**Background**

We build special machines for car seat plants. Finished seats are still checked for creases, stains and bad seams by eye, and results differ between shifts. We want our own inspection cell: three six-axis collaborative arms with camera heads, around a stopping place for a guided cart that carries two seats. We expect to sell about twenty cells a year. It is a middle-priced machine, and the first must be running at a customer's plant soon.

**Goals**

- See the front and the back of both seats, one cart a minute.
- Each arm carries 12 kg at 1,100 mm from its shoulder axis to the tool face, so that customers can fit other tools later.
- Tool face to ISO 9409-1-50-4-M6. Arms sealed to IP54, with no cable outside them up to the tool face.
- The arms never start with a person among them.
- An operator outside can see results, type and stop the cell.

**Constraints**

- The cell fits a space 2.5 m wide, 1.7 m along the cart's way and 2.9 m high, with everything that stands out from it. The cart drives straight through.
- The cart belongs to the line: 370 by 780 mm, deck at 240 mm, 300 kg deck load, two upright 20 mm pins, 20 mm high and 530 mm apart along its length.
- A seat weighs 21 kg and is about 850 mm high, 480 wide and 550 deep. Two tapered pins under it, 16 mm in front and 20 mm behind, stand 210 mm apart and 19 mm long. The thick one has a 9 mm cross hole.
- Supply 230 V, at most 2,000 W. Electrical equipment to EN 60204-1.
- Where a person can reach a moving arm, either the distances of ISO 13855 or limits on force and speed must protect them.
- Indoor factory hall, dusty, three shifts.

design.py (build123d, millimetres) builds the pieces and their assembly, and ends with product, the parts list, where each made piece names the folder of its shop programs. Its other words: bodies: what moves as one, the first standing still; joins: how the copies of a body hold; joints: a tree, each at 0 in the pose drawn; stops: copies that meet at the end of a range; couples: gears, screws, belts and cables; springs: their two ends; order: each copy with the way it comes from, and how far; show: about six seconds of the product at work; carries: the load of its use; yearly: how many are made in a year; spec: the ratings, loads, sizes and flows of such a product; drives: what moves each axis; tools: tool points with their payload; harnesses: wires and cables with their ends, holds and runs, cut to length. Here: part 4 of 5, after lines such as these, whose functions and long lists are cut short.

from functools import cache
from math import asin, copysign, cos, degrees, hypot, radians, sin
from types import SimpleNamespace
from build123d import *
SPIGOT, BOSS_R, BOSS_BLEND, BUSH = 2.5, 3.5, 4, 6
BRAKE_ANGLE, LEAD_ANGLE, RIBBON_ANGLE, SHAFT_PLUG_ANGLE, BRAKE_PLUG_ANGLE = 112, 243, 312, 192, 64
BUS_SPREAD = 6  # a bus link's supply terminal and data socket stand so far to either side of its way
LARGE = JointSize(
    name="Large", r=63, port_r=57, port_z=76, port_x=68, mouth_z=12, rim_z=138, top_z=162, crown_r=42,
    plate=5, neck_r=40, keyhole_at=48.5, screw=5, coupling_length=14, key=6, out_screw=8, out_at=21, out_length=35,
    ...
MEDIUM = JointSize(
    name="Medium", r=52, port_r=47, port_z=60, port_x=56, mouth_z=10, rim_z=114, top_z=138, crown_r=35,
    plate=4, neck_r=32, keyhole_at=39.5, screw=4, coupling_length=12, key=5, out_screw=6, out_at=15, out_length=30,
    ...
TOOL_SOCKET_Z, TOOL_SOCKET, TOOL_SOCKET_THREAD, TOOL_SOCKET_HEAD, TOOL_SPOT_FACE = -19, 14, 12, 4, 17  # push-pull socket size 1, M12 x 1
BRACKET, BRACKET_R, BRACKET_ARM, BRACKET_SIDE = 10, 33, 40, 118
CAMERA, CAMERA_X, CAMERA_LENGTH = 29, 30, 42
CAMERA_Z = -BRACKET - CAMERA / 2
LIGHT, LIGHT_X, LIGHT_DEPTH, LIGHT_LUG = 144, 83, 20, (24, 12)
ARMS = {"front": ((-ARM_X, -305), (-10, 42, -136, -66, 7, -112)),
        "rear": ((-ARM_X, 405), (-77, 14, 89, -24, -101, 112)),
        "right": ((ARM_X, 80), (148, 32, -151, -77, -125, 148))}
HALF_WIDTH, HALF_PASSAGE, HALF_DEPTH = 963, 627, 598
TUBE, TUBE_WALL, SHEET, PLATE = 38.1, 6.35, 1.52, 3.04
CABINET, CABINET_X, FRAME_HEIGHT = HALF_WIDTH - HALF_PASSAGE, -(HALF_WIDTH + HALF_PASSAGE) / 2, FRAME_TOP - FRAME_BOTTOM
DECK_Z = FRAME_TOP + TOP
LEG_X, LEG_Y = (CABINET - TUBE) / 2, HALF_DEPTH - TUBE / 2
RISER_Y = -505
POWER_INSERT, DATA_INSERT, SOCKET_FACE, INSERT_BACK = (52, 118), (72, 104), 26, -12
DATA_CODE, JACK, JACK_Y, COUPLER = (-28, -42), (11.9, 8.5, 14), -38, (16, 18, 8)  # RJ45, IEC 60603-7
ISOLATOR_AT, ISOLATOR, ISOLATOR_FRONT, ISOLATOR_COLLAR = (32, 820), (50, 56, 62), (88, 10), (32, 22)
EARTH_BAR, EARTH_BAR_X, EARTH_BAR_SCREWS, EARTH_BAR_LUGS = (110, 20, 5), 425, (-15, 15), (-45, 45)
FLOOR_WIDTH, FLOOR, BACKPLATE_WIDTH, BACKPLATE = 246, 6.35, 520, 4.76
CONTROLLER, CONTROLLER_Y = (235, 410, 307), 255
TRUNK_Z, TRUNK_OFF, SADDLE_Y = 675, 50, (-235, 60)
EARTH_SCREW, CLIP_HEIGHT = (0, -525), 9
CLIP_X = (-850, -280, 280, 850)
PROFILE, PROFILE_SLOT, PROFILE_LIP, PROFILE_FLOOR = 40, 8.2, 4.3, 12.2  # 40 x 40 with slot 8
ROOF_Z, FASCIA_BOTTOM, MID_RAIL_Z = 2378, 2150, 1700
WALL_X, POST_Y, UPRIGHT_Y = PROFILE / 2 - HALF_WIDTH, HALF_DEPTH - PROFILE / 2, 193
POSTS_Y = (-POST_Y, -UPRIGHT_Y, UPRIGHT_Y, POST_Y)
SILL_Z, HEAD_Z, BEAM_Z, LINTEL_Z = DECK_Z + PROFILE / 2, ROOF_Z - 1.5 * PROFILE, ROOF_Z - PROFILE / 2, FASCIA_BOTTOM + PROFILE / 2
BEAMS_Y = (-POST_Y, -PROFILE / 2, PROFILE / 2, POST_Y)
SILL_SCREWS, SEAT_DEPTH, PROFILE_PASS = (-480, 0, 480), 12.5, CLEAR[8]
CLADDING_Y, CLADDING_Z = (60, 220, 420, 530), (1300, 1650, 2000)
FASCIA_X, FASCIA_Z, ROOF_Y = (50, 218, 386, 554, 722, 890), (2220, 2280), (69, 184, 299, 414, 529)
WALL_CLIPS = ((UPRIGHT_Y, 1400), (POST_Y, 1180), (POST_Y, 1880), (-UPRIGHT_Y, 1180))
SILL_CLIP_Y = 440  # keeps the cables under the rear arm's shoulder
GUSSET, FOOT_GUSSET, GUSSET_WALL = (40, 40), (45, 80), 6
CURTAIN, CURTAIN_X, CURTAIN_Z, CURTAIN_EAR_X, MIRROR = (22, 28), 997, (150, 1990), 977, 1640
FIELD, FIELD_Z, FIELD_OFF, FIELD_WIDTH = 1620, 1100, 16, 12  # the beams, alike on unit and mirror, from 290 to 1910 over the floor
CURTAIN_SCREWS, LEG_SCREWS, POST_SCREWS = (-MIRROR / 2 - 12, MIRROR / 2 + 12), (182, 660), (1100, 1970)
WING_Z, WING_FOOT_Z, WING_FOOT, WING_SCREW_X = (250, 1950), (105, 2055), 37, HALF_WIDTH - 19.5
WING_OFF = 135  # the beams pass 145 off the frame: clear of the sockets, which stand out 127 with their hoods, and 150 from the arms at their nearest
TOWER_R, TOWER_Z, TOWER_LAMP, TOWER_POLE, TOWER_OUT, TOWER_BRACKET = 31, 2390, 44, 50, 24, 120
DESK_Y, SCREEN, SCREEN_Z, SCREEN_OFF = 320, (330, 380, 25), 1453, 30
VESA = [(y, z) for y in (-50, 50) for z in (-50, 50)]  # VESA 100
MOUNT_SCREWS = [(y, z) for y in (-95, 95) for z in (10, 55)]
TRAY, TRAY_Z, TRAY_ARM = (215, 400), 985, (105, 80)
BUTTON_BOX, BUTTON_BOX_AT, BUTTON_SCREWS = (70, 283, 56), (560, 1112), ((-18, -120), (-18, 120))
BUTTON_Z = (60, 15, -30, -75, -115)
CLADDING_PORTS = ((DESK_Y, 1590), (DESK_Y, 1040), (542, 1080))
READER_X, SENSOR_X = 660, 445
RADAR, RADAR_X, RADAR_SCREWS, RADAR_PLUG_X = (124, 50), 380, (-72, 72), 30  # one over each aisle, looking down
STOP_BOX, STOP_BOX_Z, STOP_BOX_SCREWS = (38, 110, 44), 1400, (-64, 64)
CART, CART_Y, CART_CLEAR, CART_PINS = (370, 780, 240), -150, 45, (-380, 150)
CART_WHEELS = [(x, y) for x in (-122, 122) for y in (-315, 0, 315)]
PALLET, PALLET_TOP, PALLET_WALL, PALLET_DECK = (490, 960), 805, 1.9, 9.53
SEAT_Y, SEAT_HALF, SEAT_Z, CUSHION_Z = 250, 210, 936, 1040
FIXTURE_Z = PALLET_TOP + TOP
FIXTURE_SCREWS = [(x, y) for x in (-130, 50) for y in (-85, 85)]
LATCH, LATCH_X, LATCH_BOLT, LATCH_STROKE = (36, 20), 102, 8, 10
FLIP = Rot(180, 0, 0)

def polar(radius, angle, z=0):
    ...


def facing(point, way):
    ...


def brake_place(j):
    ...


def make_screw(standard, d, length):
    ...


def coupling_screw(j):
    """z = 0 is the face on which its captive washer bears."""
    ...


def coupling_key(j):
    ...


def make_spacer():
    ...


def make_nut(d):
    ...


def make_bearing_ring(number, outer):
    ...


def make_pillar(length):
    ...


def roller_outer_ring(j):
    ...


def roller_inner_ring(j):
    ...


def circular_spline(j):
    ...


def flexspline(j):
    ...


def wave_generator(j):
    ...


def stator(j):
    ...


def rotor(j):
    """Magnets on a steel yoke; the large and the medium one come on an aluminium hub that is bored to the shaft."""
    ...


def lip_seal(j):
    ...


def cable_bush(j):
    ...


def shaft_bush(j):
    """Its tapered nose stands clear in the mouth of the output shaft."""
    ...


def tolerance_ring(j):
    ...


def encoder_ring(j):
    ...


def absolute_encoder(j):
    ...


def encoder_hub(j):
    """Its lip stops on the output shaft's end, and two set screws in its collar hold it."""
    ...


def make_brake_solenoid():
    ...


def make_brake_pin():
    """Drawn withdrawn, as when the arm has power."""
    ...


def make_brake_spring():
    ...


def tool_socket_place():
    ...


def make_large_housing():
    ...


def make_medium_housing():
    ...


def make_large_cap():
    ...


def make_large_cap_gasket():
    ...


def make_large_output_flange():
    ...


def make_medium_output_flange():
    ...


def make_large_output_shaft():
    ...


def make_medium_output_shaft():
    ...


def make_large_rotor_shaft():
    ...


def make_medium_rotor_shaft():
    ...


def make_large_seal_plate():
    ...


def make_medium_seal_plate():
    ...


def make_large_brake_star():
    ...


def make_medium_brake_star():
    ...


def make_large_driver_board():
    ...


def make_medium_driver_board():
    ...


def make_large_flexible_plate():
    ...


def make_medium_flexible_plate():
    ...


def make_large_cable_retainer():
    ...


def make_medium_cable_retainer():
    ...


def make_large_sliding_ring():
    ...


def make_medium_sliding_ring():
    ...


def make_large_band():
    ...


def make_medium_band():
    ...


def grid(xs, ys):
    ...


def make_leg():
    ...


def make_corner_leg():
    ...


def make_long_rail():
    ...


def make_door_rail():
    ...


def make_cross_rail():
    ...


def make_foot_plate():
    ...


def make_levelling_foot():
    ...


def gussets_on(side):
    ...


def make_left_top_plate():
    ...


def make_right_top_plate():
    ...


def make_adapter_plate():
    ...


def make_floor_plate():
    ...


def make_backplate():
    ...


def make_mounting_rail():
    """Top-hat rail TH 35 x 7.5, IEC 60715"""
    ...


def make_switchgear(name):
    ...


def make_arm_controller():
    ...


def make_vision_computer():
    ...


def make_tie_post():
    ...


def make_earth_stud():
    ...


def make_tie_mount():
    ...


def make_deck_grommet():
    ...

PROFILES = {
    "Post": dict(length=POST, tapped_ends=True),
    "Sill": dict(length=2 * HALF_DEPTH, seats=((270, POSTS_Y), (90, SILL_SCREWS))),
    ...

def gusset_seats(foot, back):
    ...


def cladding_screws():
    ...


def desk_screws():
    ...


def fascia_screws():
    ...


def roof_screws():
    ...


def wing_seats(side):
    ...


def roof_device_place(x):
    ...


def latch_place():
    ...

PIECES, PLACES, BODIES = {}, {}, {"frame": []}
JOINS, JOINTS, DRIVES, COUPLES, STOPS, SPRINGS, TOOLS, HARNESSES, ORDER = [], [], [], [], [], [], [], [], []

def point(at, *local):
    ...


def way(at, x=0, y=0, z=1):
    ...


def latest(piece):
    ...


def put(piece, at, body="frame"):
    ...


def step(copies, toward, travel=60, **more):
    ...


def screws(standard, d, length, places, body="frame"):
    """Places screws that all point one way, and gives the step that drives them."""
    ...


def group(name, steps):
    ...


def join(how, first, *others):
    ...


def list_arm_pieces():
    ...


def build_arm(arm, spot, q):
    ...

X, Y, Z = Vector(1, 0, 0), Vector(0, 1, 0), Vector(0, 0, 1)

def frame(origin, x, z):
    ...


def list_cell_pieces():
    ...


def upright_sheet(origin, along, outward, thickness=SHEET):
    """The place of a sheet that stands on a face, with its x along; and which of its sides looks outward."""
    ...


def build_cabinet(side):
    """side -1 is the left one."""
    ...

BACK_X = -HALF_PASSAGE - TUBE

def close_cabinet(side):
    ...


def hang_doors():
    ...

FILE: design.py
def build_portal():
    """Walls and roof. Gives the steps that clad them, which wait for the wiring."""
    members, nuts, cladding = {}, {}, []

    def member(piece, origin, along, x):
        copy = put(piece, at := frame(origin, x, along))
        members[copy] = (at, PROFILES[piece]["length"])
        return copy

    def member_under(face):
        core = face * Pos(0, 0, -PROFILE / 2)
        return next(c for c, (at, size) in members.items() if hypot((p := (at.inverse() * core).position).X, p.Y) < 0.1 and abs(p.Z) < size / 2)

    def slot_nut(face):
        copy = member_under(face)
        nuts.setdefault(copy, []).append(put("Slot nut", frame(face.position, way(members[copy][0]), way(face))))

    def slot_screws(heads, grip, length=10):
        """Button screws, each with a slot nut in the profile under it."""
        for head in heads:
            slot_nut(head * Pos(0, 0, -grip))
        return {**screws("ISO7380", 5, length, heads), "travel": 60}

    def heads_on(at, face, spots, rise=0):
        return [at * (Pos(*spot, SHEET) if face > 0 else Pos(spot) * FLIP) * Pos(0, 0, rise) for spot in spots]

    def bolts(length, spots, toward):
        return {**screws("ISO4762", 8, length, [facing(Vector(spot) + toward * (PROFILE / 2 - SEAT_DEPTH), toward) for spot in spots]), "travel": length + 20}

    plan = []
    for side in (-1, 1):
        x = -side * WALL_X
        wall = [(member("Sill", (x, 0, SILL_Z), Y, -X), Z)]
        wall += [(member("Corner post" if abs(y) == POST_Y else "Post", (x, y, (SILL_Z + HEAD_Z) / 2), Z, -side * X), Z) for y in POSTS_Y]
        wall += [bolts(40, [(x, y, SILL_Z) for y in POSTS_Y], -Z), (member("Head rail", (x, 0, HEAD_Z), Y, -X), Z), bolts(40, [(x, y, HEAD_Z) for y in POSTS_Y[1:3]], Z)]
        for a, b in zip(POSTS_Y, POSTS_Y[1:]):
            wall.append((member("Outer mid rail" if a + b else "Inner mid rail", (x, (a + b) / 2, MID_RAIL_Z), Y, -X), X))
            for y, along in ((a + PROFILE / 2, Y), (b - PROFILE / 2, -Y)):
                corner = frame((x, y, MID_RAIL_Z - PROFILE / 2), along, -Z)
                wall += [step(put("Gusset", corner), X), *[slot_screws([corner * seat], GUSSET_WALL, 16) for seat in gusset_seats(*GUSSET)]]
        plan += [{"group": f"wall {side + 2}", "steps": wall}, step(f"@wall {side + 2}", side * X, 100), bolts(40, [(x, y, SILL_Z) for y in SILL_SCREWS], Z)]
        for y in gussets_on(side):
            corner = frame((x - side * PROFILE / 2, -side * y, DECK_Z), -side * X, Z)
            down, across = (corner * seat for seat in gusset_seats(*FOOT_GUSSET))
            plan += [step(put("Foot gusset", corner), Z), {**screws("ISO7380", 5, 16, [down]), "travel": 100}, slot_screws([across], GUSSET_WALL, 16)]
    for end in (-1, 1):
        y, pair = end * POST_Y, (-PROFILE / 2, PROFILE / 2)
        plan += [(member("Lintel", (0, y, LINTEL_Z), X, Y), end * Y), *[bolts(40, [(-side * WALL_X, y, LINTEL_Z)], side * X) for side in (-1, 1)],
                 *[(member("Strut", (x, y, (LINTEL_Z + BEAM_Z) / 2), Z, X), end * Y) for x in pair], bolts(40, [(x, y, LINTEL_Z) for x in pair], -Z)]
    plan += [*[(member("Roof beam", (0, y, BEAM_Z), X, Y), Z) for y in BEAMS_Y], bolts(80, [(x, y, BEAM_Z) for x, y in grid((WALL_X, -WALL_X), BEAMS_Y)], Z),
             bolts(40, [(x, y, BEAM_Z) for x, y in grid(pair, (-POST_Y, POST_Y))], Z),
             step([put("Nut M8", Pos(x, y, HEAD_Z - PROFILE / 2) * FLIP) for x, y in grid((WALL_X, -WALL_X), BEAMS_Y[1:3])], -Z, 20)]
    for side, (a, b) in grid((-1, 1), (BEAMS_Y[:2], BEAMS_Y[2:])):
        for x, free in ((side * PROFILE / 2, side * X), (-side * WALL_X, -side * X)):
            rail, ends = member("Roof rail", (x, (a + b) / 2, BEAM_Z), Y, -X), ((a + PROFILE / 2, Y), (b - PROFILE / 2, -Y))
            corners = [put("Slot connector", frame(Vector(x, y, BEAM_Z) + free * PROFILE / 2, along, free)) for y, along in ends]
            for corner, (y, along) in zip(corners, ends):
                join("clamp", corner, rail, member_under(facing((x, y, BEAM_Z), along)))
            plan += [group(f"{rail} with connectors", [(rail, Z), step(corners[0], -Y), step(corners[1], Y)]), step(f"@{rail} with connectors", side * X, HALF_WIDTH - abs(x) + 60)]

    for side, end in grid((-1, 1), (-1, 1)):
        at, face = upright_sheet((side * HALF_WIDTH, 0, 0), end * Y, side * X)
        if side < 0 < end:
            under_tray = grid(CLADDING_Y[1:3], [SILL_Z])
            plan += [build_desk(at), step("@desk", -X, 40), slot_screws(heads_on(at, face, [s for s in cladding_screws() if s not in under_tray]), SHEET),
                     build_tray(), step("@tray", -X), slot_screws(heads_on(at, face, under_tray, PLATE), SHEET + PLATE, 12),
                     step(put("Keyboard", Pos(-HALF_WIDTH - 140, DESK_Y, TRAY_Z)), Z)]
            join("rests", "Keyboard-1", "Keyboard tray-1")
        else:
            cladding += [step(put("Cladding", at), side * X), slot_screws(heads_on(at, face, cladding_screws()), SHEET)]
        at, face = upright_sheet((0, end * HALF_DEPTH, 0), side * X, end * Y)
        short = side < 0 and end < 0
        cladding += [step(put("Tower fascia" if short else "Fascia", at), end * Y),
                     slot_screws(heads_on(at, face, [s for s in fascia_screws() if not short or s[0] < -WALL_X]), SHEET)]
        face = side * end
        at = frame((0, 0, ROOF_Z + SHEET * (face < 0)), side * X, face * Z)
        cladding += [step(put("Roof sheet", at), Z, 30), slot_screws(heads_on(at, face, roof_screws()), SHEET)]

    front, rear = Pos(0, -HALF_DEPTH), Pos(0, HALF_DEPTH) * Rot(0, 0, 180)
    for n, (at, hand, piece, ear_x) in enumerate(((front, -1, "Curtain unit", CURTAIN_X - CURTAIN_EAR_X), (front, 1, "Curtain mirror", 0),
                                                  (rear * Pos(2 * WING_SCREW_X, 0), -1, "Rear curtain unit", 0), (rear, -1, "Curtain mirror", 0)), 1):
        seats, out = [at * seat for seat in wing_seats(hand)], Vector(way(at, 0, -1, 0))
        middle = (seats[0].position + seats[1].position) / 2
        on_leg, on_post = ([facing(Vector(copysign(x, middle.X), 0, z) + out * (HALF_DEPTH + PLATE), out) for z in heights]
                           for x, heights in ((CABINET_X - LEG_X, LEG_SCREWS), (WALL_X, POST_SCREWS)))
        sheet, backing = put("Mirror wing" if hand > 0 else "Curtain wing", at), [put("Weld nut", seat * Pos(0, 0, -PLATE) * FLIP) for seat in seats]
        join("weld", sheet, *backing)  # projection welds
        plan += [group(f"wing {n}", [{"put": [sheet]}, step(backing, -out, 20)]), step(f"@wing {n}", out), screws("ISO7380", 5, 10, on_leg), slot_screws(on_post, PLATE),
                 step(put(piece, frame(middle - X * ear_x, X, out)), out), screws("ISO7380", 5, 10, [seat * Pos(0, 0, 2) for seat in seats])]
    for y in (-UPRIGHT_Y, POST_Y):
        box = frame((WALL_X, y - PROFILE / 2, STOP_BOX_Z), X, -Y)
        buttons = [put(piece, box * facing((STOP_BOX[0] / 2, z, STOP_BOX[2] / 2), X)) for piece, z in (("Inner stop button", 25), ("Inner push button", -28))]
        plan += [step([put("Stop box", box), *buttons], X), slot_screws([box * Pos(0, z, 2) for z in STOP_BOX_SCREWS], 2)]

    mast = Pos(WALL_X, -HALF_DEPTH - TOWER_OUT, TOWER_Z)
    lamps = [put(piece, mast * Pos(0, 0, TOWER_POLE + k * TOWER_LAMP)) for k, piece in enumerate(("Green lamp", "Yellow lamp", "Red lamp", "Tower lid"))]
    plan += [step(put("Tower bracket", frame((WALL_X, -HALF_DEPTH, TOWER_Z), -Y, -X)), -Y),
             slot_screws([facing((WALL_X, -HALF_DEPTH - PLATE, z), -Y) for z in (FASCIA_Z[1], BEAM_Z)], PLATE),
             step([put("Tower pole", mast), *lamps], Z), step(put("Nut M16", mast * Pos(0, 0, -PLATE) * FLIP), -Z, 25)]
    for piece, x, ears in (("Code reader", READER_X, 33), ("Pallet sensor", SENSOR_X, 24)):
        under = roof_device_place(x)
        plan += [step(put(piece, under), -Z), slot_screws([under * Pos(k * ears, 0, 2) for k in (-1, 1)], 2)]
    for side in (-1, 1):
        under = Pos(side * RADAR_X, BEAMS_Y[1], BEAM_Z - PROFILE / 2) * FLIP
        plan += [step(put("Radar sensor", under), -Z), slot_screws([under * Pos(x, 0, 2) for x in RADAR_SCREWS], 2)]

    behind, beside = PROFILE / 2 - POST_Y, WALL_X + PROFILE / 2
    for toward, faces in ((X, [frame((beside, RISER_Y, z), Y, X) for z in (SILL_Z, MID_RAIL_Z)]), (Y, [frame((x, behind, LINTEL_Z), X, Y) for x in CLIP_X]),
                          (-X, [frame((-beside, RISER_Y, z), Y, -X) for z in (MID_RAIL_Z, SILL_Z)]),
                          (X, [frame((beside, y, z), Z, X) for y, z in WALL_CLIPS] + [frame((beside, SILL_CLIP_Y, SILL_Z), Y, X)])):
        clips = [put("Cable clip", face) for face in faces]
        for clip, face in zip(clips, faces):
            join("clamp", clip, member_under(face))
        plan += [step(clip, toward, 20) for clip in clips]
    bar = frame((EARTH_BAR_X, behind, LINTEL_Z), X, Y)
    plan += [step(put("Earth bar", bar), Y), slot_screws([bar * Pos(x, 0, EARTH_BAR[2]) for x in EARTH_BAR_SCREWS], EARTH_BAR[2], 12),
             step([put("Earth stud", bar * Pos(x, 0, EARTH_BAR[2] + 0.8)) for x in EARTH_BAR_LUGS], Y, 12)]

    def with_nuts(items):
        """A profile gets its slot nuts from one end before it is fitted; their springs keep them in place, in upright slots too."""
        for item in items:
            if isinstance(item, dict):
                yield {**item, "steps": list(with_nuts(item["steps"]))} if "group" in item else item
            elif item[0] in nuts:
                at, length = members[item[0]]
                join("clamp", item[0], *nuts[item[0]])
                yield group(f"{item[0]} with nuts", [{"put": [item[0]]}, step(nuts[item[0]], way(at), length)])
                yield step(f"@{item[0]} with nuts", item[1])
            else:
                yield step(*item)

    ORDER.extend(with_nuts(plan))
    return cladding


def on_wall(y, z, off=0):
    """A place on the outside of the left wall: x toward the back, y downward, z outward."""
    return frame((-HALF_WIDTH - SHEET - off, y, z), Y, -X)


def build_desk(at):
    sheet, display, station = put("Desk cladding", at), on_wall(DESK_Y, SCREEN_Z, SCREEN_OFF), on_wall(*BUTTON_BOX_AT)
    grommets = [put("Wall grommet", on_wall(y, z, -SHEET) * FLIP) for y, z in CLADDING_PORTS[:2]]
    join("press", sheet, *grommets)
    buttons = [put("Push button", station * Pos(0, -z, BUTTON_BOX[2])) for z in BUTTON_Z] + [put("Stop button", station * Pos(0, -110, BUTTON_BOX[2]))]
    mount = put("Screen mount", frame((-HALF_WIDTH - SHEET, DESK_Y, SCREEN_Z), Y, Z))
    nuts = [put("Weld nut", on_wall(DESK_Y + y, SCREEN_Z + z, PLATE)) for y, z in MOUNT_SCREWS]
    join("weld", mount, *nuts)  # projection welds
    return group("desk", [
        {"put": [mount]}, step(nuts, -X), step([put("Screen", display), put("Screen glass", display)], -X),
        screws("ISO7380", 4, 10, [display * Pos(*spot, -PLATE) * FLIP for spot in VESA]), step(sheet, X), step([put("Button box", station), *buttons], -X),
        screws("ISO7380", 5, 10, [on_wall(y, z, -SHEET) * FLIP for y, z in desk_screws()]), step(grommets, X)])


def build_tray():
    tray = put("Keyboard tray", frame((-HALF_WIDTH - SHEET, DESK_Y, 0), -X, Y))
    arms = [put("Tray arm", frame((-HALF_WIDTH - SHEET - PLATE, DESK_Y + y - PLATE / 2, TRAY_Z - PLATE), -X, Y)) for y in (-60, 60)]
    join("weld", tray, *arms)  # TIG
    return group("tray", [{"put": [tray]}, step(arms, -Z, 100)])


def build_load():
    at = Pos(0, CART_Y)
    cart = [put("Cart", at), put("Cart scanner", at * Pos(0, 18 - CART[1] / 2, 138)), *[put("Cart wheel", at * Pos(x, y, 40) * Rot(0, 90, 0)) for x, y in CART_WHEELS]]
    floor, deck = put("Pallet floor", Pos(0, 0, CART[2])), put("Pallet deck", Pos(0, 0, PALLET_TOP - PALLET_DECK))
    walls = [put("Pallet wall", Pos(0, 0, (CART[2] + PLATE + PALLET_TOP - PALLET_DECK) / 2) * Rot(0, 0, turn)) for turn in (0, 180)]
    for plate in (floor, deck):
        join("weld", plate, *walls)  # MIG, stitched
    join("weld", *walls)
    join("rests", floor, cart[0])
    sockets = [put("Cone socket", Pos(0, y, CART[2])) for y in CART_PINS]
    join("weld", floor, *sockets)  # MIG
    ORDER.extend([step(cart, -Y, 1200), group("pallet", [{"put": [floor]}, step(sockets, Z), step(walls[0], Z), step(walls[1], X), step(deck, Z)]), step("@pallet", Z)])
    for n, side in enumerate((-1, 1), 1):
        at = Pos(0, side * SEAT_Y)
        foot, skirt, top = (put(piece, at * Pos(0, 0, z)) for piece, z in (("Fixture foot", FIXTURE_Z), ("Fixture skirt", (FIXTURE_Z + SEAT_Z) / 2), ("Fixture top", SEAT_Z - PLATE)))
        seat = [put(piece, at) for piece in ("Seat base", "Seat cushion", "Seat back", "Headrest", "Armrest")]
        join("weld", skirt, foot, top)  # MIG
        join("rests", seat[0], top)
        # the latch's bolt springs into a cross hole of the seat's thick pin, and is drawn from the fixture's open rear
        name, latch = f"seat latch {n}", at * latch_place()
        case, bolt = put("Latch body", latch), put("Latch bolt", latch, name)
        join("weld", top, case)  # TIG
        JOINTS.append({"name": name, "type": "slide", "on": "frame", "moves": name, "at": point(latch), "axis": way(latch), "range": [0, LATCH_STROKE], "holds_by": [case, bolt]})
        STOPS.extend({"joint": name, "at": travel, "between": [bolt, case]} for travel in (0, LATCH_STROKE))
        ORDER.extend([step(put("Fixture riser", at * Pos(0, 0, PALLET_TOP)), Z),
                      group(f"fixture {n}", [{"put": [foot]}, step(skirt, Z), step(top, Z), step([case, bolt], X)]), step(f"@fixture {n}", Z),
                      {**screws("ISO4762", 8, 30, [at * Pos(*spot, FIXTURE_Z + PLATE) for spot in FIXTURE_SCREWS]), "travel": 160},
                      step(seat, Z, aside={bolt: [LATCH_STROKE, 0, 0]})])


# ---------------------------------------------------------------- wiring of an arm
# 48 V: from the arm's controller to the base socket, then from driver board to driver board through the hollow shafts and side ports.
# The controller cuts off above 9 A, or 30 A for two seconds, which the wires bear as far as J5. The wrist boards have slow fuses:
# 5 A at the inlet (J5, J6 and camera take 4.4 A at rated torque and full speed) and 2.5 A on the way onward (J6 and camera, 2.4 A).
# The supply pair ends in spring terminals and the data pairs in a 4-way latching plug, so each link is made and tested beforehand.
# It is threaded, plug first, as its joint is coupled: the bushes are still out, and the narrowest hole is the retainer's. It is plugged in once they are home.
# Bushes grip the wires at both ends of each joint. Between them they lie loose, fine-stranded and without a cover, and take the twist.
# Each board drives its joint's motor (J3) and brake solenoid (J4, 12 V), and reads the absolute encoder (J5, 3.3 V) and the magnet ring under it.
# CAN links the boards, and is terminated in the controller and the camera.
# One 10 Mbit/s multidrop Ethernet pair passes through the boards to the camera, which judges each view itself and sends verdicts and cut-outs.
# It feeds its light and the distance sensor with 24 V. Its cable has push-pull plugs for 125 V and 5 A a contact, and no wire behind
# the 2.5 A fuses bears less than 3.8 A.
BUS = (("+48V", "red"), ("GND", "black"), ("CANH", "yellow"), ("CANL", "green"), ("ETH_P", "blue"), ("ETH_N", "white"))
# from the base out: the supply's AWG and wires a pole (two share a twin ferrule), amps, and the free length
BUS_LINKS = ((22, 2, 9, 185), (18, 1, 8, 190), (18, 1, 5, 655), (18, 1, 3, 160), (22, 1, 2, 510), (24, 1, 1.4, 142), (24, 1, 0.5, 144))

# from a bush to the board's supply terminal and data socket
BUS_TAILS = {("Large", "shaft"): (50, 60), ("Medium", "shaft"): (42, 55), ("Small", "shaft"): (37, 42),
             ("Large", "port"): (60, 60), ("Medium", "port"): (55, 60), ("Small", "port"): (55, 55)}
JOINT_LEADS = {"Large": ("1.5 mm2", 70, 30, 22), "Medium": ("AWG18", 65, 24, 22), "Small": ("AWG22", 60, 17, 22)}  # the motor's wire; free lengths for motor, brake and encoder
HEAD_LEADS = (120, 130, 76)


def end(on, by, at, **more):
    """A plug or lead that leaves its place along z, with its row along x, or across the exit of an angled plug."""
    row = list(Vector(way(at)).cross(Vector(more["exit"]))) if "exit" in more else way(at, 1, 0, 0)
    return {**({"on": on} if on else {}), "by": by, "at": point(at), "out": way(at), "row": row, **more}


def round_end(on, by, at, radius):
    return end(on, by, at, pins={str(k + 1): point(at, *polar(radius, 60 * k)) for k in range(len(BUS))})


def harness(name, after, first, second, via, **conductors):
    HARNESSES.append({"name": name, "after": after, "ends": {"a": first, "b": second}, "runs": [["a", *via, "b"]], **conductors})


def cable(kind, d, *cores, **more):
    """cores: net, colour and amps, pin for pin."""
    if cores:
        more["cores"] = [[net, str(pin), str(pin), colour, amps] for pin, (net, colour, amps) in enumerate(cores, 1)]
    return [{"kind": kind, "d": d, "from": "a", "to": "b", **more}]


def wires(*rows):
    return [[net, f"a.{pin}", f"b.{pin}", kind, amps] for pin, (net, kind, amps) in enumerate(rows, 1)]


def within(joint, *spots):
    return [point(joint.at, *polar(*spot)) for spot in spots]


def bus_angles(j, side):
    """Where the supply terminal and the data socket of that side stand on a board."""
    middle, spread = SHAFT_PLUG_ANGLE * (side == "shaft"), degrees(BUS_SPREAD / j.plug_at)
    return middle + spread, middle - spread


def bus_side(joint, side):
    """The bush that grips the wires at the shaft or the side port, the tails from it to the board, and the way out of the joint."""
    j, shaft = joint.size, side == "shaft"
    radius, z = (0, j.shaft_bush_z) if shaft else (j.channel_at, j.floor_z - BUSH)
    bush = joint.top_bush if shaft else joint.bush
    grip = {"by": bush, "at": point(joint.at, radius, 0, z + BUSH / 2), "along": way(joint.at), "after": bush}
    tails = []
    for ref, angle, length in zip(("J1", "J6") if shaft else ("J2", "J7"), bus_angles(j, side), BUS_TAILS[j.name, side]):
        via = [(j.plug_at / 2, angle, j.top_z - 7)] if shaft else [((j.plug_at + j.channel_at) / 2, angle / 2, j.top_z - 13), (j.channel_at, 0, j.tether_z - 3)]
        tails.append(({"board": joint.board, "ref": ref, "out": way(joint.at), "keyed": "each reaches only its own socket", "after": bush}, [length, *within(joint, *via)]))
    return SimpleNamespace(grip=grip, tails=tails, fused=bool(j.fuse_amps), twists=shaft,
                           out=within(joint, (0, 0, j.mouth_z) if shaft else (j.port_x - 6, 0, j.port_z + j.port_hole[1])))


def socket_side(socket, at, radius):
    return SimpleNamespace(grip=None, leads=round_end(socket, "lead", at, radius), fused=False, twists=False, out=[])


def bus_link(name, sides, gauge, count, amps, length):
    ends, holds, runs, anchors, plugs = {}, {}, [], [], []
    for label, side in zip("ab", sides):
        anchors.append(f"bush {label}" if side.grip else label)
        plugs.append([f"supply {label}.{pin}" for pin in (1, 2)] + [f"data {label}.{pin}" for pin in (1, 2, 3, 4)] if side.grip else
                     [f"{label}.{pin + 1}" for pin in range(len(BUS))])
        if side.grip:
            holds[anchors[-1]] = side.grip
            for kind, (plug, via) in zip(("supply", "data"), side.tails):
                ends[f"{kind} {label}"] = plug
                runs.append([f"{kind} {label}", *via, anchors[-1]])
        else:
            ends[label] = side.leads
    between = [anchors[0], length, *sides[0].out, *sides[1].out, anchors[1]]
    runs.append(between if any(side.twists for side in sides) else {"via": between, "cover": "black braid"})
    plus = ">".join(dict.fromkeys(("ONWARD" if sides[0].fused else "+48V", "FEED" if sides[1].fused else "+48V")))
    rows = list(zip(((plus, "red"), *BUS[1:]), *plugs))
    supply = [[net, a, b, f"AWG{gauge} {colour} silicone", amps / count] for (net, colour), a, b in rows[:2] * count]
    data = [[net, a, b, f"AWG26 {colour} silicone, twisted pair", 0.05] for (net, colour), a, b in rows[2:]]
    HARNESSES.append({"name": f"{name} bus", "after": f"@{name}", "ends": ends, "holds": holds, "runs": runs, "wires": supply + data})


def wire_joint(joint):
    j, (gauge, motor, brake, ribbon) = joint.size, JOINT_LEADS[joint.size.name]

    def outward(radius, angle, z):
        return joint.at * Rot(0, 0, angle) * Plane.YZ.offset(radius).location * Pos(0, z)

    harness(f"{joint.name} motor", joint.tether, end(joint.stator, "lead", outward(j.stator_d / 2 - 2, LEAD_ANGLE, j.stack_z + 2), pitch=1.8),
            {"board": joint.board, "ref": "J3", "out": way(joint.at), "fitted_in_place": True},
            [motor, *within(joint, (j.lead_at + 2, LEAD_ANGLE, j.floor_z), (j.lead_at + 2, LEAD_ANGLE, j.tether_z), ((j.lead_at + j.plug_at) / 2, LEAD_ANGLE, j.top_z - 13))],
            wires=wires(*((phase, f"{gauge} {colour} PTFE", j.motor_amps) for phase, colour in zip("UVW", ("red", "white", "black")))))
    harness(f"{joint.name} brake", joint.tether, end(joint.solenoid, "lead", joint.at * brake_place(j) * Plane.XZ.offset(6).location * Pos(-2, 25), pitch=1.2),
            {"board": joint.board, "ref": "J4"}, [brake], wires=wires(("+12V", "AWG26 red PTFE", 0.17), ("BRAKE", "AWG26 blue PTFE", 0.17)))
    harness(f"{joint.name} encoder", joint.encoder, end(joint.encoder, "FFC 6", outward(j.encoder_r, RIBBON_ANGLE, j.tether_z - 2.5)), {"board": joint.board, "ref": "J5"},
            [ribbon, *within(joint, (j.encoder_r + 11, RIBBON_ANGLE, j.tether_z - 7))],
            cables=cable("FFC 6-way 0.5 pitch", 0.3, *((net, "white", 0.05) for net in ("+3V3", "GND", "SCK", "MISO", "MOSI", "CS"))))


def wire_arm(arm):
    for joint in arm.joints:
        wire_joint(joint)
    j1, j2, j3, j4, j5, j6 = arm.joints
    outlet = arm.hand * tool_socket_place()
    links = ((socket_side(arm.inlet, arm.base * Pos(0, 0, 11), 4), bus_side(j1, "shaft")),
             (bus_side(j1, "port"), bus_side(j2, "shaft")), (bus_side(j2, "port"), bus_side(j3, "port")), (bus_side(j3, "shaft"), bus_side(j4, "port")),
             (bus_side(j4, "shaft"), bus_side(j5, "port")), (bus_side(j5, "shaft"), bus_side(j6, "port")),
             (bus_side(j6, "shaft"), socket_side(arm.outlet, outlet * Pos(0, 0, -TOOL_SOCKET) * FLIP, 2)))
    closed_by = [joint.name for joint in arm.joints] + [f"{arm.name} tool flange"]
    for name, sides, sizes in zip(closed_by, links, BUS_LINKS):
        bus_link(name, sides, *sizes)

    def rear(x, y, z):
        return arm.head * facing((x, y, z), (-1, 0, 0))

    fitted, (camera, light, sensor) = f"@{arm.name} camera head", HEAD_LEADS
    harness(f"{arm.name} camera", fitted, end(arm.outlet, "push-pull 6", outlet * Pos(0, 0, TOOL_SOCKET_HEAD), exit=way(arm.head, -1, 0, 0)),
            end(arm.camera, "push-pull 6", rear(CAMERA_X, -6, CAMERA_Z + 5)),
            [camera, point(arm.head, -42, -36, 0)], cables=cable("6x0.25 twisted-pair cable", 5, *((net, colour, 0.4 if k < 2 else 0.05) for k, (net, colour) in enumerate(BUS))))
    harness(f"{arm.name} light", fitted, end(arm.light, "mould", rear(LIGHT_X, 0, CAMERA_Z - 34)), end(arm.camera, "M5 3", rear(CAMERA_X, 0, CAMERA_Z - 9)),
            [light, point(arm.head, 5, 0, CAMERA_Z - 34), point(arm.head, -10, 0, CAMERA_Z - 22)], cables=cable("2x0.14 cable", 3, ("+24V", "brown", 0.5), ("STROBE", "blue", 0.5)))
    harness(f"{arm.name} sensor", fitted, end(arm.sensor, "mould", arm.head * facing((-12, BRACKET_SIDE - 44, CAMERA_Z + 5), (0, -1, 0))),
            end(arm.camera, "M5 4", rear(CAMERA_X, 8, CAMERA_Z + 5)), [sensor],
            cables=cable("3x0.14 cable", 3, ("+24V", "brown", 0.05), ("GND", "blue", 0.05), ("DISTANCE", "black", 0.02)))


# ---------------------------------------------------------------- wiring of the cell
# 230 V, 9 A: upper bulkhead socket, isolator, then a 6 A breaker each for the three arm controllers and the power supply. All terminals are finger-proof.
# The isolator is worked and padlocked from outside, on the left cabinet's rear end (EN 60204-1, 5.3.4). It breaks L and N; the earth passes through its fixed terminal.
# Earth: 2.5 mm2 from the earth terminals to the left cabinet, the isolator's panel and the earth bar on the lintel, from that bar to the right cabinet,
# and from the frame to each door.
# 24 V, 5.1 A of 7.5: from the power supply through a fuse each to safety controller (1.6 A, with buttons, light curtains and radar), logic controller (1 A, with sensor
# and tower), network switch (1 A) and vision computer (4 A), which feeds screen and keyboard over USB.
# Three stop buttons, both light curtains and the radar controller go to the safety controller, which has two pairs of channels to each arm controller.
# A stop button halts the arms, then the 48 V is cut and the brake pins fall in. A broken curtain only holds them at a monitored standstill, with power on:
# so the cart comes and goes, and the curtains are never muted. After every break the safety controller keeps that standstill until both curtains are free
# and the radar has found the tunnel still for 10 s, on two channels. Its two sensors look down over aisles and mouths, and pick up even breathing:
# cart, seats and halted arms are still, a person who came in with them is not. The pallet sensor only starts the recipe, and frees nothing.
# After a break while the arms are at work, an inner box's button and then RESET outside must be pressed as well.
# A quick hand can reach an arm before it stands: the arms are collaborative, and their controllers limit force and speed.
# The logic controller gets the buttons' states from it, reads the pallet sensor and lights the tower; the lower bulkhead socket brings the line's network
# to its RJ45 coupler. The two sockets' inserts differ, and the coding pin of the wrong hood lands on a shut face before any contact meets.
class Loom:
    """A branching harness, built run by run."""

    def __init__(self, name, after):
        self.ends, self.holds, self.runs, self.cables, self.wires, self.spare = {}, {}, [], [], [], {}
        HARNESSES.append({"name": name, "after": after, "ends": self.ends, "holds": self.holds, "runs": self.runs, "cables": self.cables, "wires": self.wires})

    def run(self, first, *via, wrapped=True):
        route = [first, LOOM_LENGTHS.get(via[-1], 0), *map(list, via[:-1]), via[-1]]
        self.runs.append({"via": route, "cover": "grey spiral"} if wrapped else route)

    def branch(self, name, start, at, along, *via):
        self.holds[name] = {"at": list(at), "along": list(along)}
        self.run(start, *via, name)

    def tie(self, name, copy, at, along):
        self.holds[name] = {"tie": copy, "at": point(at), "along": list(along)}

    def clips(self, along, *numbers):
        for n in numbers:
            self.tie(f"clip {n}", f"Cable clip-{n}", PLACES["Cable clip"][n - 1] * Pos(0, 0, CLIP_HEIGHT + CLIP_BUNDLES[n - 1] / 2), along)

    def plug(self, name, start, copy, by, at, *via, **more):
        self.ends[name] = end(copy, by, at, keyed="labelled at both ends", **more)
        self.run(start, *via, name, wrapped=False)

    def terminals(self, name, start, piece, side, pitch, columns, half=45, off=TRUNK_OFF):
        """Rows of screw terminals on a unit's face toward its +y (1) or -y (-1)."""
        self.plug(name, start, latest(piece), "ferrule", at := PLACES[piece][0] * frame((0, half * side, off), X, side * Y), pins={}, fitted_in_place=True)
        self.spare[name] = [point(at, pitch * (k % columns - (columns - 1) / 2), side * 10 * (k // columns - 1), 0) for k in range(4 * columns)]

    def pin(self, name, number=1):
        """The next free terminal of a row, or that pin of a plug."""
        if name in self.spare:
            number = len(self.ends[name]["pins"]) + 1
            self.ends[name]["pins"][str(number)] = self.spare[name].pop(0)
        return str(number)

    def lay(self, first, second, kind, d, nets="", amps=0.1):
        colours = {"L": "brown", "N": "blue", "PE": "green-yellow", "+24V": "brown", "0V": "blue"}
        cores = [[net, self.pin(first, k), self.pin(second, k), colours.get(net.split("_")[0], "black"), amps * (net != "PE")] for k, net in enumerate(nets.split(), 1)]
        self.cables.append({"kind": kind, "d": d, "from": first, "to": second, **({"cores": cores} if cores else {"amps": amps})})

    def controller(self, n, name, start, shift=0):
        top = PLACES["Arm controller"][n - 1] * Pos(0, 0, CONTROLLER[2])
        self.branch(f"{name} drop", start, point(top, 0, shift, 140), Z)
        for socket, by, y in (("mains", "C13", -40), ("stop", "pluggable 3.81 5", -5), ("lan", "RJ45", 25)):
            self.plug(f"{name} {socket}", f"{name} drop", f"Arm controller-{n}", by, top * Pos(0, y))

    def feed(self, n, name, mains, stop, lan):
        self.lay(mains, f"{name} mains", "3x0.75 mains cable", 6, f"L_{n} N PE", 2.6)
        self.lay(stop, f"{name} stop", "5x0.25 cable", 4.9, "STOP_A STOP_B 0V GUARD_A GUARD_B")
        self.lay(lan, f"{name} lan", "Cat6", 5.5)


# the right cabinet's cables part behind the fascia, for transport: plug and height
ROOF_PLUGS, ROOF_PLUG_X = {"mains": ("M12 power 3", 2270), "stop": ("M12 5", 2245), "lan": ("M12 8", 2220)}, 520


def earth_lug(n, toward):
    """1 and 2 are on the cabinets' floors, 3 and 4 on the earth bar."""
    stud = PLACES["Earth stud"][n - 1]
    return f"Earth stud-{n}", "ring M5", frame(point(stud, 0, 0, -0.8), way(stud), toward)


def wire_left(after):
    loom, trunk_x = Loom("left loom", after), BACK_X - BACKPLATE - TRUNK_OFF
    riser, desk, _ = (at.position for at in PLACES["Deck grommet"])

    # the trunk along the backplates
    for n, (at, rise) in enumerate(zip(PLACES["Tie post"], (23.5, 25.5, 24.5, 22.5)), 1):
        loom.tie(f"post {n}", f"Tie post-{n}", at * Pos(14 if n == 3 else -14, rise, TRUNK_OFF), Y)
    loom.run("post 1", "post 2")
    loom.run("post 2", "post 3")
    loom.branch("main fork", "post 3", (trunk_x, 65, TRUNK_Z - 8), Y)
    loom.branch("fork 1", "main fork", (trunk_x, 130, TRUNK_Z - 8), Y)
    loom.branch("fork 2", "fork 1", (trunk_x, 205, TRUNK_Z - 8), Y)
    loom.run("fork 2", "post 4")
    loom.terminals("breakers", "main fork", "Breaker block", -1, 9, 6)
    loom.terminals("supply", "fork 1", "Power supply", -1, 7, 4)
    loom.terminals("fuses", "fork 1", "Fuse block", -1, 6, 4)
    loom.terminals("safety", "fork 2", "Safety controller", -1, 4.5, 14)
    loom.terminals("radar", "post 2", "Radar controller", -1, 5, 9)
    loom.terminals("isolator", "post 4", "Isolator", 1, 14, 3, half=ISOLATOR[1] / 2, off=20 - ISOLATOR[2])
    loom.plug("panel earth", "post 4", latest("Earth tab"), "spade 6.3", PLACES["Earth tab"][-1] * Pos(0, 0, 2))
    loom.terminals("logic", "main fork", "Logic controller", 1, 5, 5)
    switch, computer = PLACES["Network switch"][0], PLACES["Vision computer"][0]
    loom.plug("switch", "post 4", "Network switch-1", "pluggable 3.81 2", switch * frame((-48, 0, 86), Y, Z), (-770, 400, 620), (-830, 335, 545))
    for name, by, x, z in (("computer", "pluggable 5.08 2", -30, 75), ("computer lan", "RJ45", -5, 100), ("screen port", "USB-C", -50, 50), ("keyboard port", "USB-A", -20, 25)):
        loom.plug(name, "post 3", "Vision computer-1", by, computer * frame((x, 50, z), X, Y))
    loom.plug("logic lan", "fork 1", "Logic controller-1", "RJ45", PLACES["Logic controller"][0] * frame((42, 45, 30), X, Y))
    for k in range(7):
        loom.plug(f"port {k + 1}", "fork 1", "Network switch-1", "RJ45", switch * frame((45 - 24 * (k // 2), 45, 58 - 34 * (k % 2)), X, Y))
    for n, (name, insert, by, y, proud) in enumerate((("mains", "Socket insert", "ferrule", 0, 0), ("line lan", "Data insert", "RJ45", JACK_Y, COUPLER[2])), 1):
        back = frame(point(PLACES[insert][0], 0, y, INSERT_BACK - proud), X, Y)
        loom.plug(name, "post 1", latest(insert), by, back, (CABINET_X + 40 * n - 25, -520, 710 - 190 * n), (trunk_x - 15, -555, 615))
    loom.plug("earth", "post 1", *earth_lug(1, X), (-700, -545, 560))
    loom.controller(1, "front", "post 2", shift=-40)
    loom.controller(2, "rear", "fork 1")

    # up the left wall and along the front lintel
    loom.clips(Z, 1, 2, 9, 10, 11, 12)
    loom.clips(X, 3, 4, 5)
    loom.run("post 1", (-790, -560, 700), riser - 100 * Z, "clip 1")
    loom.branch("wall fork", "clip 2", Vector(loom.holds["clip 2"]["at"]) + 290 * Z, Z)
    for stretch in (("clip 1", "clip 2"), ("wall fork", "clip 3"), ("clip 3", "clip 4"), ("clip 4", "clip 5")):
        loom.run(*stretch)
    loom.branch("front fork", "wall fork", (WALL_X + 30, -POST_Y, 2075), -Y)
    loom.plug("tower", "front fork", "Tower pole-1", "M8 4", PLACES["Tower pole"][0] * Pos(0, 0, -19) * FLIP, (WALL_X + 5, -HALF_DEPTH - 14, 2130))
    loom.plug("front curtain", "front fork", "Curtain unit-1", "M8 4", Pos(-CURTAIN_X, -HALF_DEPTH - WING_OFF - CURTAIN[1] / 2, CURTAIN_Z[1]),
              (WALL_X + 15, -HALF_DEPTH - 60, 2085))
    loom.run("clip 1", (WALL_X + 5, -400, 1060), "clip 12", wrapped=False)
    for n, (mouth, clip, box) in enumerate(zip(("front", "rear"), ("clip 12", "clip 10"), PLACES["Stop box"]), 1):
        loom.plug(f"{mouth} stop box", clip, f"Stop box-{n}", "M12 8", box * facing((0, -STOP_BOX[1] / 2, STOP_BOX[2] / 2), -Y), point(box, PROFILE / 2 + 6, -160, 7))
    loom.plug("pallet sensor", "clip 5", "Pallet sensor-1", "M8 3", facing((SENSOR_X, 18 - POST_Y, FASCIA_BOTTOM - 14), Y), exit=[-1, 0, 0])
    loom.plug("reader lan", "clip 5", "Code reader-1", "M12 8", facing((READER_X, 18 - POST_Y, FASCIA_BOTTOM - 14), Y), (SENSOR_X + 60, 45 - POST_Y, LINTEL_Z + 15), exit=[0, 0, 1])
    for name, clip, n, side in (("left radar", "clip 4", 1, -1), ("radar link", "clip 4", 1, 1), ("right radar", "clip 5", 2, -1)):
        loom.plug(name, clip, f"Radar sensor-{n}", "M12 5", PLACES["Radar sensor"][n - 1] * facing((side * RADAR_PLUG_X, RADAR[0] / 2, RADAR[1] / 2), Y))
    loom.plug("lintel earth", "clip 5", *earth_lug(3, -X))
    for name, (by, z) in ROOF_PLUGS.items():
        loom.plug(f"roof {name}", "clip 5", None, by, frame((ROOF_PLUG_X, 38 - POST_Y, z), Z, -X), mates=f"right loom.link {name}")

    # to the operator's desk and the rear light curtain
    loom.branch("desk fork", "post 4", desk + 20 * Z, Z, (-780, 390, 720), desk - 90 * Z)
    loom.clips(Y, 13)
    for stretch in (("desk fork", "clip 9"), ("desk fork", "clip 13"), ("clip 10", "clip 11")):
        loom.run(*stretch, wrapped=False)
    loom.run("clip 13", (WALL_X + 40, POST_Y - 20, SILL_Z + 40), "clip 10", wrapped=False)
    loom.plug("screen", "clip 9", "Screen-1", "USB-C", on_wall(*CLADDING_PORTS[0], SCREEN_OFF) * FLIP)
    loom.plug("keyboard", "desk fork", "Keyboard-1", "USB-C", PLACES["Keyboard"][0] * frame((65, 0, 9), Y, X), point(on_wall(*CLADDING_PORTS[1])))
    loom.plug("buttons", "clip 13", "Button box-1", "M12 12", on_wall(*CLADDING_PORTS[2]) * FLIP, exit=[0, 0, -1])
    loom.plug("rear curtain", "clip 11", "Rear curtain unit-1", "M8 4", PLACES["Rear curtain unit"][0] * facing((0, -MIRROR / 2, FIELD_OFF), -Y))

    loom.lay("mains", "isolator", "3x2.5 mains cable", 9.5, "L_IN N_IN PE", 9)
    loom.lay("isolator", "breakers", "3x2.5 mains cable", 9.5, "L N PE", 9)
    loom.lay("breakers", "supply", "3x0.75 mains cable", 6, "L_SUPPLY N PE", 0.7)
    loom.wires.extend(["PE", f"breakers.{loom.pin('breakers')}", f"{stud}.1", EARTH_WIRE] for stud in ("earth", "panel earth", "lintel earth"))
    loom.lay("supply", "fuses", "2x1.5 cable", 6.5, "+24V 0V", 5.1)
    for k, (unit, amps) in enumerate((("safety", 1.1), ("logic", 0.5), ("switch", 0.5), ("computer", 3)), 1):
        loom.lay("fuses", unit, "2x0.75 cable", 5.4, f"+24V_{k} 0V", amps)
    for k, unit in enumerate(("computer", "logic", "line", "reader"), 1):
        loom.lay(f"port {k}", f"{unit} lan", "Cat6", 5.5, amps=0.2)
    for n, name in enumerate(("front", "rear", "roof"), 1):
        loom.feed(n, name, "breakers", "safety", f"port {4 + n}")
    loom.lay("safety", "buttons", "10x0.14 cable", 6, "TEST_A HALT_A TEST_B HALT_B +24V_1 START PAUSE RESET PASS FAIL", 0.02)
    for mouth in ("FRONT", "REAR"):
        loom.lay("safety", f"{mouth.lower()} curtain", "4x0.25 cable", 4.6, f"+24V_1 {mouth}_A 0V {mouth}_B", 0.25)
        loom.lay("safety", f"{mouth.lower()} stop box", "6x0.14 cable", 4.6, f"TEST_A {mouth}_HALT_A TEST_B {mouth}_HALT_B +24V_1 {mouth}_CLEAR", 0.02)
    loom.lay("safety", "radar", "4x0.25 cable", 4.6, "+24V_1 STILL_A 0V STILL_B", 0.3)
    for first, second in (("radar", "left radar"), ("radar link", "right radar")):
        loom.lay(first, second, "5x0.25 twisted-pair cable", 5.5, "DRAIN +12V 0V RADAR_H RADAR_L", 0.2)
    loom.lay("safety", "logic", "4x0.25 twisted-pair cable", 4.6, "RS485_A RS485_B 0V SAFE", 0.02)
    loom.lay("screen port", "screen", "USB cable", 4.5, amps=1)
    loom.lay("keyboard port", "keyboard", "USB cable", 3.5)
    loom.lay("logic", "tower", "4x0.25 cable", 4.6, "0V RED YELLOW GREEN")
    loom.lay("logic", "pallet sensor", "3x0.25 cable", 4.2, "+24V_2 0V PALLET")


def wire_right(after):
    loom = Loom("right loom", after)
    loom.clips(X, 6)
    loom.clips(-Z, 7, 8)
    loom.tie("leg", "Tie mount-1", PLACES["Tie mount"][0] * Pos(0, 0, CLIP_HEIGHT + 7.5), Y)
    for name, (by, z) in ROOF_PLUGS.items():
        loom.plug(f"link {name}", "clip 6", None, by, frame((ROOF_PLUG_X, 38 - POST_Y, z), Z, X), mates=f"left loom.roof {name}")
    loom.run("clip 6", "clip 7")
    loom.run("clip 7", "clip 8")
    loom.run("clip 8", PLACES["Deck grommet"][2].position - 140 * Z + 40 * Y, "leg")
    loom.controller(3, "right", "leg")
    loom.feed(3, "right", "link mains", "link stop", "link lan")
    loom.plug("portal earth", "clip 6", *earth_lug(4, X))
    loom.plug("right earth", "right drop", *earth_lug(2, -X), (700, 500, 500))
    loom.wires.append(["PE", "portal earth.1", "right earth.1", EARTH_WIRE])


def wire_cell(arms, after):
    for n, (arm, box) in enumerate(zip(arms, PLACES["Arm controller"]), 1):
        harness(f"{arm.name} arm cable", after, end(arm.inlet, "M23 6", arm.base * Pos(0, 0, -18) * FLIP),
                end(f"Arm controller-{n}", "M23 6", box * Pos(-85, 150, CONTROLLER[2])), [LOOM_LENGTHS.get(arm.name, 0)],
                cables=cable("6x1 twisted-pair cable", 9, *((net, colour, 9 if k < 2 else 0.05) for k, (net, colour) in enumerate(BUS))))
    wire_left(after)
    wire_right(after)


EARTH_WIRE, DOOR_EARTH = "2.5 mm2 green-yellow", 200
# free length of each run, by the hold or end that it leads to
LOOM_LENGTHS = {
    "roof mains": 235, "roof stop": 225, "roof lan": 215, "link mains": 315, "link stop": 308, "link lan": 300,
    "front": 465, "rear": 415, "right": 415, "post 2": 294, "post 3": 255, "main fork": 24, "fork 1": 66, "fork 2": 76, "post 4": 165, "breakers": 120, "supply": 140,
    "safety": 140, "logic": 110, "switch": 295, "computer": 180, "computer lan": 205, "screen port": 150, "keyboard port": 185, "logic lan": 95, "mains": 400,
    "line lan": 560, "clip 1": 425, "clip 2": 737, "wall fork": 290, "clip 3": 215, "clip 4": 568, "clip 5": 558, "clip 6": 478, "clip 7": 503, "clip 8": 737,
    "leg": 670, "front fork": 125, "tower": 295, "pallet sensor": 170, "reader lan": 420, "desk fork": 435, "clip 9": 465,
    "screen": 275, "keyboard": 200, "front drop": 150, "front mains": 100, "front stop": 140, "front lan": 145,
    "rear drop": 180, "rear mains": 110, "rear stop": 135, "rear lan": 125, "right drop": 355, "right mains": 110, "right stop": 135, "right lan": 125,
    "port 1": 125, "port 2": 125, "port 3": 145, "port 4": 150, "port 5": 170, "port 6": 175, "port 7": 195, "earth": 615,
    "lintel earth": 95, "portal earth": 385, "right earth": 720, "fuses": 160, "clip 11": 705, "clip 12": 425, "front stop box": 145, "rear stop box": 145,
    "front curtain": 235, "rear curtain": 240, "clip 13": 165, "clip 10": 325, "buttons": 180,
    "isolator": 290, "panel earth": 285, "radar": 275, "left radar": 540, "radar link": 520, "right radar": 520}
CLIP_BUNDLES = (20.5, 20.5, 19, 19, 19, 15, 15, 15, 5, 9.5, 5, 5, 11)


# ---------------------------------------------------------------- put together in this order
list_arm_pieces()
list_cell_pieces()
build_cabinet(-1)
build_cabinet(1)
ROBOTS = [build_arm(arm, *stand) for arm, stand in ARMS.items()]
CLADDING = build_portal()
for robot in ROBOTS:
    wire_arm(robot)
PORTAL_UP = ORDER[-1]["put"][0]
hang_doors()
close_cabinet(-1)
close_cabinet(1)
wire_cell(ROBOTS, after=PORTAL_UP)  # the looms are laid while the cabinets are still open
ORDER.extend(CLADDING)
build_load()

# an inspection cycle, as J1 to J6: the arms draw in, so as to stay inside the light curtains, take three camera views, draw in again and park.
# The left arms look at cushion, backrest and headrest of a seat each, the right one at both backs.
# The logic controller lets the cart come or go only while all three are parked, clear of the passing seats.
PARKED = {"front": (35, 17, -133, -35, 19, -93), "rear": (-80, 10, 90, -29, -100, 106), "right": (162, 23, -142, -37, -116, 162)}
VIEWS = (PARKED,
         {"front": (75, -6, -136, 27, 89, -100), "rear": (-84, 7, 90, -34, -98, 99), "right": (177, 18, -132, 3, -108, 176)},
         {"front": (78, -18, -109, 69, 109, -74), "rear": (-88, 17, 110, -51, -105, 76), "right": (177, 25, -91, 7, -137, 175)},
         {"front": (82, -8, -75, 114, 104, -88), "rear": (-88, 8, 119, -38, -65, 109), "right": (194, 46, -99, 4, -169, 183)},
         {"front": (51, -8, -148, 76, 33, -72), "rear": (-82, 11, 104, -31, -83, 110), "right": (171, 39, -125, -36, -147, 166)},
         PARKED)
SHOW = [{"move": {f"{arm} J{k + 1}": angle - ARMS[arm][1][k] for arm, angles in view.items() for k, angle in enumerate(angles)}, "seconds": seconds}
        for view, seconds in zip(VIEWS, (0.8, 0.8, 1, 1, 1.1, 1.4))]

if __name__ == "__main__":
    assembly = Compound(children=[
        *[at * make_corner_leg() for at in PLACES["Corner leg"]],  # Corner leg
        *[at * make_leg() for at in PLACES["Leg"]],  # Leg
        *[at * make_cross_rail() for at in PLACES["Cross rail"]],  # Cross rail
        *[at * make_door_rail() for at in PLACES["Door rail"]],  # Door rail
        *[at * make_long_rail() for at in PLACES["Long rail"]],  # Long rail
        *[at * make_foot_plate() for at in PLACES["Foot plate"]],  # Foot plate
        *[at * make_levelling_foot() for at in PLACES["Levelling foot"]],  # Levelling foot
        *[at * make_nut(16) for at in PLACES["Nut M16"]],  # Nut M16
        *[at * make_floor_plate() for at in PLACES["Floor plate"]],  # Floor plate
        *[at * make_screw("ISO7380", 6, 16) for at in PLACES["Button screw M6x16"]],  # Button screw M6x16
        *[at * make_earth_stud() for at in PLACES["Earth stud"]],  # Earth stud
        *[at * make_backplate() for at in PLACES["Backplate"]],  # Backplate
        *[at * make_screw("ISO7380", 5, 10) for at in PLACES["Button screw M5x10"]],  # Button screw M5x10
        *[at * make_mounting_rail() for at in PLACES["Mounting rail"]],  # Mounting rail
        *[at * make_switchgear("Breaker block") for at in PLACES["Breaker block"]],  # Breaker block
        *[at * make_switchgear("Power supply") for at in PLACES["Power supply"]],  # Power supply
        *[at * make_switchgear("Fuse block") for at in PLACES["Fuse block"]],  # Fuse block
        *[at * make_switchgear("Safety controller") for at in PLACES["Safety controller"]],  # Safety controller
        *[at * make_screw("ISO7380", 4, 6) for at in PLACES["Button screw M4x6"]],  # Button screw M4x6
        *[at * make_switchgear("Logic controller") for at in PLACES["Logic controller"]],  # Logic controller
        *[at * make_switchgear("Network switch") for at in PLACES["Network switch"]],  # Network switch
        *[at * make_vision_computer() for at in PLACES["Vision computer"]],  # Vision computer
        *[at * make_tie_post() for at in PLACES["Tie post"]],  # Tie post
        *[at * make_arm_controller() for at in PLACES["Arm controller"]],  # Arm controller
        *[at * make_screw("ISO7380", 5, 8) for at in PLACES["Button screw M5x8"]],  # Button screw M5x8
        *[at * make_left_top_plate() for at in PLACES["Left top plate"]],  # Left top plate
        *[at * make_deck_grommet() for at in PLACES["Deck grommet"]],  # Deck grommet
        *[at * make_screw("ISO10642", 6, 25) for at in PLACES["Sunk screw M6x25"]],  # Sunk screw M6x25
        *[at * make_adapter_plate() for at in PLACES["Adapter plate"]],  # Adapter plate
        *[at * make_screw("ISO10642", 6, 20) for at in PLACES["Sunk screw M6x20"]],  # Sunk screw M6x20
        *[at * make_tie_mount() for at in PLACES["Tie mount"]],  # Tie mount
        *[at * make_right_top_plate() for at in PLACES["Right top plate"]],  # Right top plate
        *[at * make_large_housing() for at in PLACES["Large housing"]],  # Large housing
        *[at * stator(LARGE) for at in PLACES["Large stator"]],  # Large stator
        *[at * make_large_seal_plate() for at in PLACES["Large seal plate"]],  # Large seal plate
        *[at * lip_seal(LARGE) for at in PLACES["Large lip seal"]],  # Large lip seal
        *[at * circular_spline(LARGE) for at in PLACES["Large circular spline"]],  # Large circular spline
        *[at * roller_outer_ring(LARGE) for at in PLACES["Large roller outer ring"]],  # Large roller outer ring
        *[at * absolute_encoder(LARGE) for at in PLACES["Large absolute encoder"]],  # Large absolute encoder
        *[at * make_large_output_flange() for at in PLACES["Large output flange"]],  # Large output flange
        *[at * make_large_output_shaft() for at in PLACES["Large output shaft"]],  # Large output shaft
        *[at * flexspline(LARGE) for at in PLACES["Large flexspline"]],  # Large flexspline
        *[at * roller_inner_ring(LARGE) for at in PLACES["Large roller inner ring"]],  # Large roller inner ring
        *[at * encoder_hub(LARGE) for at in PLACES["Large encoder hub"]],  # Large encoder hub
        *[at * make_large_sliding_ring() for at in PLACES["Large sliding ring"]],  # Large sliding ring
        *[at * make_large_rotor_shaft() for at in PLACES["Large rotor shaft"]],  # Large rotor shaft
        *[at * rotor(LARGE) for at in PLACES["Large rotor"]],  # Large rotor
        *[at * wave_generator(LARGE) for at in PLACES["Large wave generator"]],  # Large wave generator
        *[at * make_large_brake_star() for at in PLACES["Large brake star"]],  # Large brake star
        *[at * encoder_ring(LARGE) for at in PLACES["Large encoder ring"]],  # Large encoder ring
        *[at * make_bearing_ring(6807, outer=False) for at in PLACES["Bearing 6807 inner"]],  # Bearing 6807 inner
        *[at * make_bearing_ring(6807, outer=True) for at in PLACES["Bearing 6807 outer"]],  # Bearing 6807 outer
        *[at * make_bearing_ring(6805, outer=False) for at in PLACES["Bearing 6805 inner"]],  # Bearing 6805 inner
        *[at * make_bearing_ring(6805, outer=True) for at in PLACES["Bearing 6805 outer"]],  # Bearing 6805 outer
        *[at * make_brake_solenoid() for at in PLACES["Brake solenoid"]],  # Brake solenoid
        *[at * make_brake_pin() for at in PLACES["Brake pin"]],  # Brake pin
        *[at * make_brake_spring() for at in PLACES["Brake spring"]],  # Brake spring
        *[at * make_large_driver_board() for at in PLACES["Large driver board"]],  # Large driver board
        *[at * make_large_flexible_plate() for at in PLACES["Large flexible plate"]],  # Large flexible plate
        *[at * cable_bush(LARGE) for at in PLACES["Large cable bush"]],  # Large cable bush
        *[at * make_large_band() for at in PLACES["Large band"]],  # Large band
        *[at * make_screw("ISO4762", 5, 60) for at in PLACES["Cap screw M5x60"]],  # Cap screw M5x60
        *[at * make_screw("ISO4762", 8, 35) for at in PLACES["Cap screw M8x35"]],  # Cap screw M8x35
        *[at * make_screw("ISO4762", 2.5, 6) for at in PLACES["Cap screw M2.5x6"]],  # Cap screw M2.5x6
        *[at * make_pillar(8) for at in PLACES["Pillar M3x8"]],  # Pillar M3x8
        *[at * make_pillar(12) for at in PLACES["Pillar M3x12"]],  # Pillar M3x12
        *[at * make_screw("ISO4762", 2, 4) for at in PLACES["Cap screw M2x4"]],  # Cap screw M2x4
        *[at * make_screw("ISO7380", 3, 12) for at in PLACES["Button screw M3x12"]],  # Button screw M3x12
        *[at * make_screw("ISO4026", 2.5, 3) for at in PLACES["Set screw M2.5x3"]],  # Set screw M2.5x3
        *[at * make_spacer() for at in PLACES["Spacer"]],  # Spacer
        *[at * coupling_screw(LARGE) for at in PLACES["Hexagon screw M5x14"]],  # Hexagon screw M5x14
        *[at * coupling_key(LARGE) for at in PLACES["Large coupling key"]],  # Large coupling key
        *[at * tolerance_ring(LARGE) for at in PLACES["Large tolerance ring"]],  # Large tolerance ring
        *[at * make_large_cable_retainer() for at in PLACES["Large cable retainer"]],  # Large cable retainer
        *[at * shaft_bush(LARGE) for at in PLACES["Large shaft bush"]],  # Large shaft bush
        *[at * make_large_cap_gasket() for at in PLACES["Large cap gasket"]],  # Large cap gasket
        *[at * make_large_cap() for at in PLACES["Large cap"]],  # Large cap
        *[at * make_screw("ISO10642", 3, 30) for at in PLACES["Sunk screw M3x30"]],  # Sunk screw M3x30
        *[at * make_medium_housing() for at in PLACES["Medium housing"]],  # Medium housing
        *[at * stator(MEDIUM) for at in PLACES["Medium stator"]],  # Medium stator
        *[at * make_medium_seal_plate() for at in PLACES["Medium seal plate"]],  # Medium seal plate
        *[at * lip_seal(MEDIUM) for at in PLACES["Medium lip seal"]],  # Medium lip seal
        *[at * circular_spline(MEDIUM) for at in PLACES["Medium circular spline"]],  # Medium circular spline
        *[at * roller_outer_ring(MEDIUM) for at in PLACES["Medium roller outer ring"]],  # Medium roller outer ring
        *[at * absolute_encoder(MEDIUM) for at in PLACES["Medium absolute encoder"]],  # Medium absolute encoder
        *[at * make_medium_output_flange() for at in PLACES["Medium output flange"]],  # Medium output flange
        *[at * make_medium_output_shaft() for at in PLACES["Medium output shaft"]],  # Medium output shaft
        *[at * flexspline(MEDIUM) for at in PLACES["Medium flexspline"]],  # Medium flexspline
        *[at * roller_inner_ring(MEDIUM) for at in PLACES["Medium roller inner ring"]],  # Medium roller inner ring

        *[at * encoder_hub(MEDIUM) for at in PLACES["Medium encoder hub"]],  # Medium encoder hub
        *[at * make_medium_sliding_ring() for at in PLACES["Medium sliding ring"]],  # Medium sliding ring
        *[at * make_medium_rotor_shaft() for at in PLACES["Medium rotor shaft"]],  # Medium rotor shaft
        *[at * rotor(MEDIUM) for at in PLACES["Medium rotor"]],  # Medium rotor
        *[at * wave_generator(MEDIUM) for at in PLACES["Medium wave generator"]],  # Medium wave generator
        *[at * make_medium_brake_star() for at in PLACES["Medium brake star"]],  # Medium brake star
        *[at * encoder_ring(MEDIUM) for at in PLACES["Medium encoder ring"]],  # Medium encoder ring
        *[at * make_bearing_ring(6803, outer=False) for at in PLACES["Bearing 6803 inner"]],  # Bearing 6803 inner
        *[at * make_bearing_ring(6803, outer=True) for at in PLACES["Bearing 6803 outer"]],  # Bearing 6803 outer
        *[at * make_medium_driver_board() for at in PLACES["Medium driver board"]],  # Medium driver board
        *[at * make_medium_flexible_plate() for at in PLACES["Medium flexible plate"]],  # Medium flexible plate
        *[at * cable_bush(MEDIUM) for at in PLACES["Medium cable bush"]],  # Medium cable bush
        *[at * make_medium_band() for at in PLACES["Medium band"]],  # Medium band
        *[at * make_screw("ISO4762", 4, 50) for at in PLACES["Cap screw M4x50"]],  # Cap screw M4x50
        *[at * make_screw("ISO4762", 6, 30) for at in PLACES["Cap screw M6x30"]],  # Cap screw M6x30
        *[at * coupling_screw(MEDIUM) for at in PLACES["Hexagon screw M4x12"]],  # Hexagon screw M4x12
        *[at * coupling_key(MEDIUM) for at in PLACES["Medium coupling key"]],  # Medium coupling key
        *[at * tolerance_ring(MEDIUM) for at in PLACES["Medium tolerance ring"]],  # Medium tolerance ring
        *[at * make_medium_cable_retainer() for at in PLACES["Medium cable retainer"]],  # Medium cable retainer
        *[at * shaft_bush(MEDIUM) for at in PLACES["Medium shaft bush"]],  # Medium shaft bush
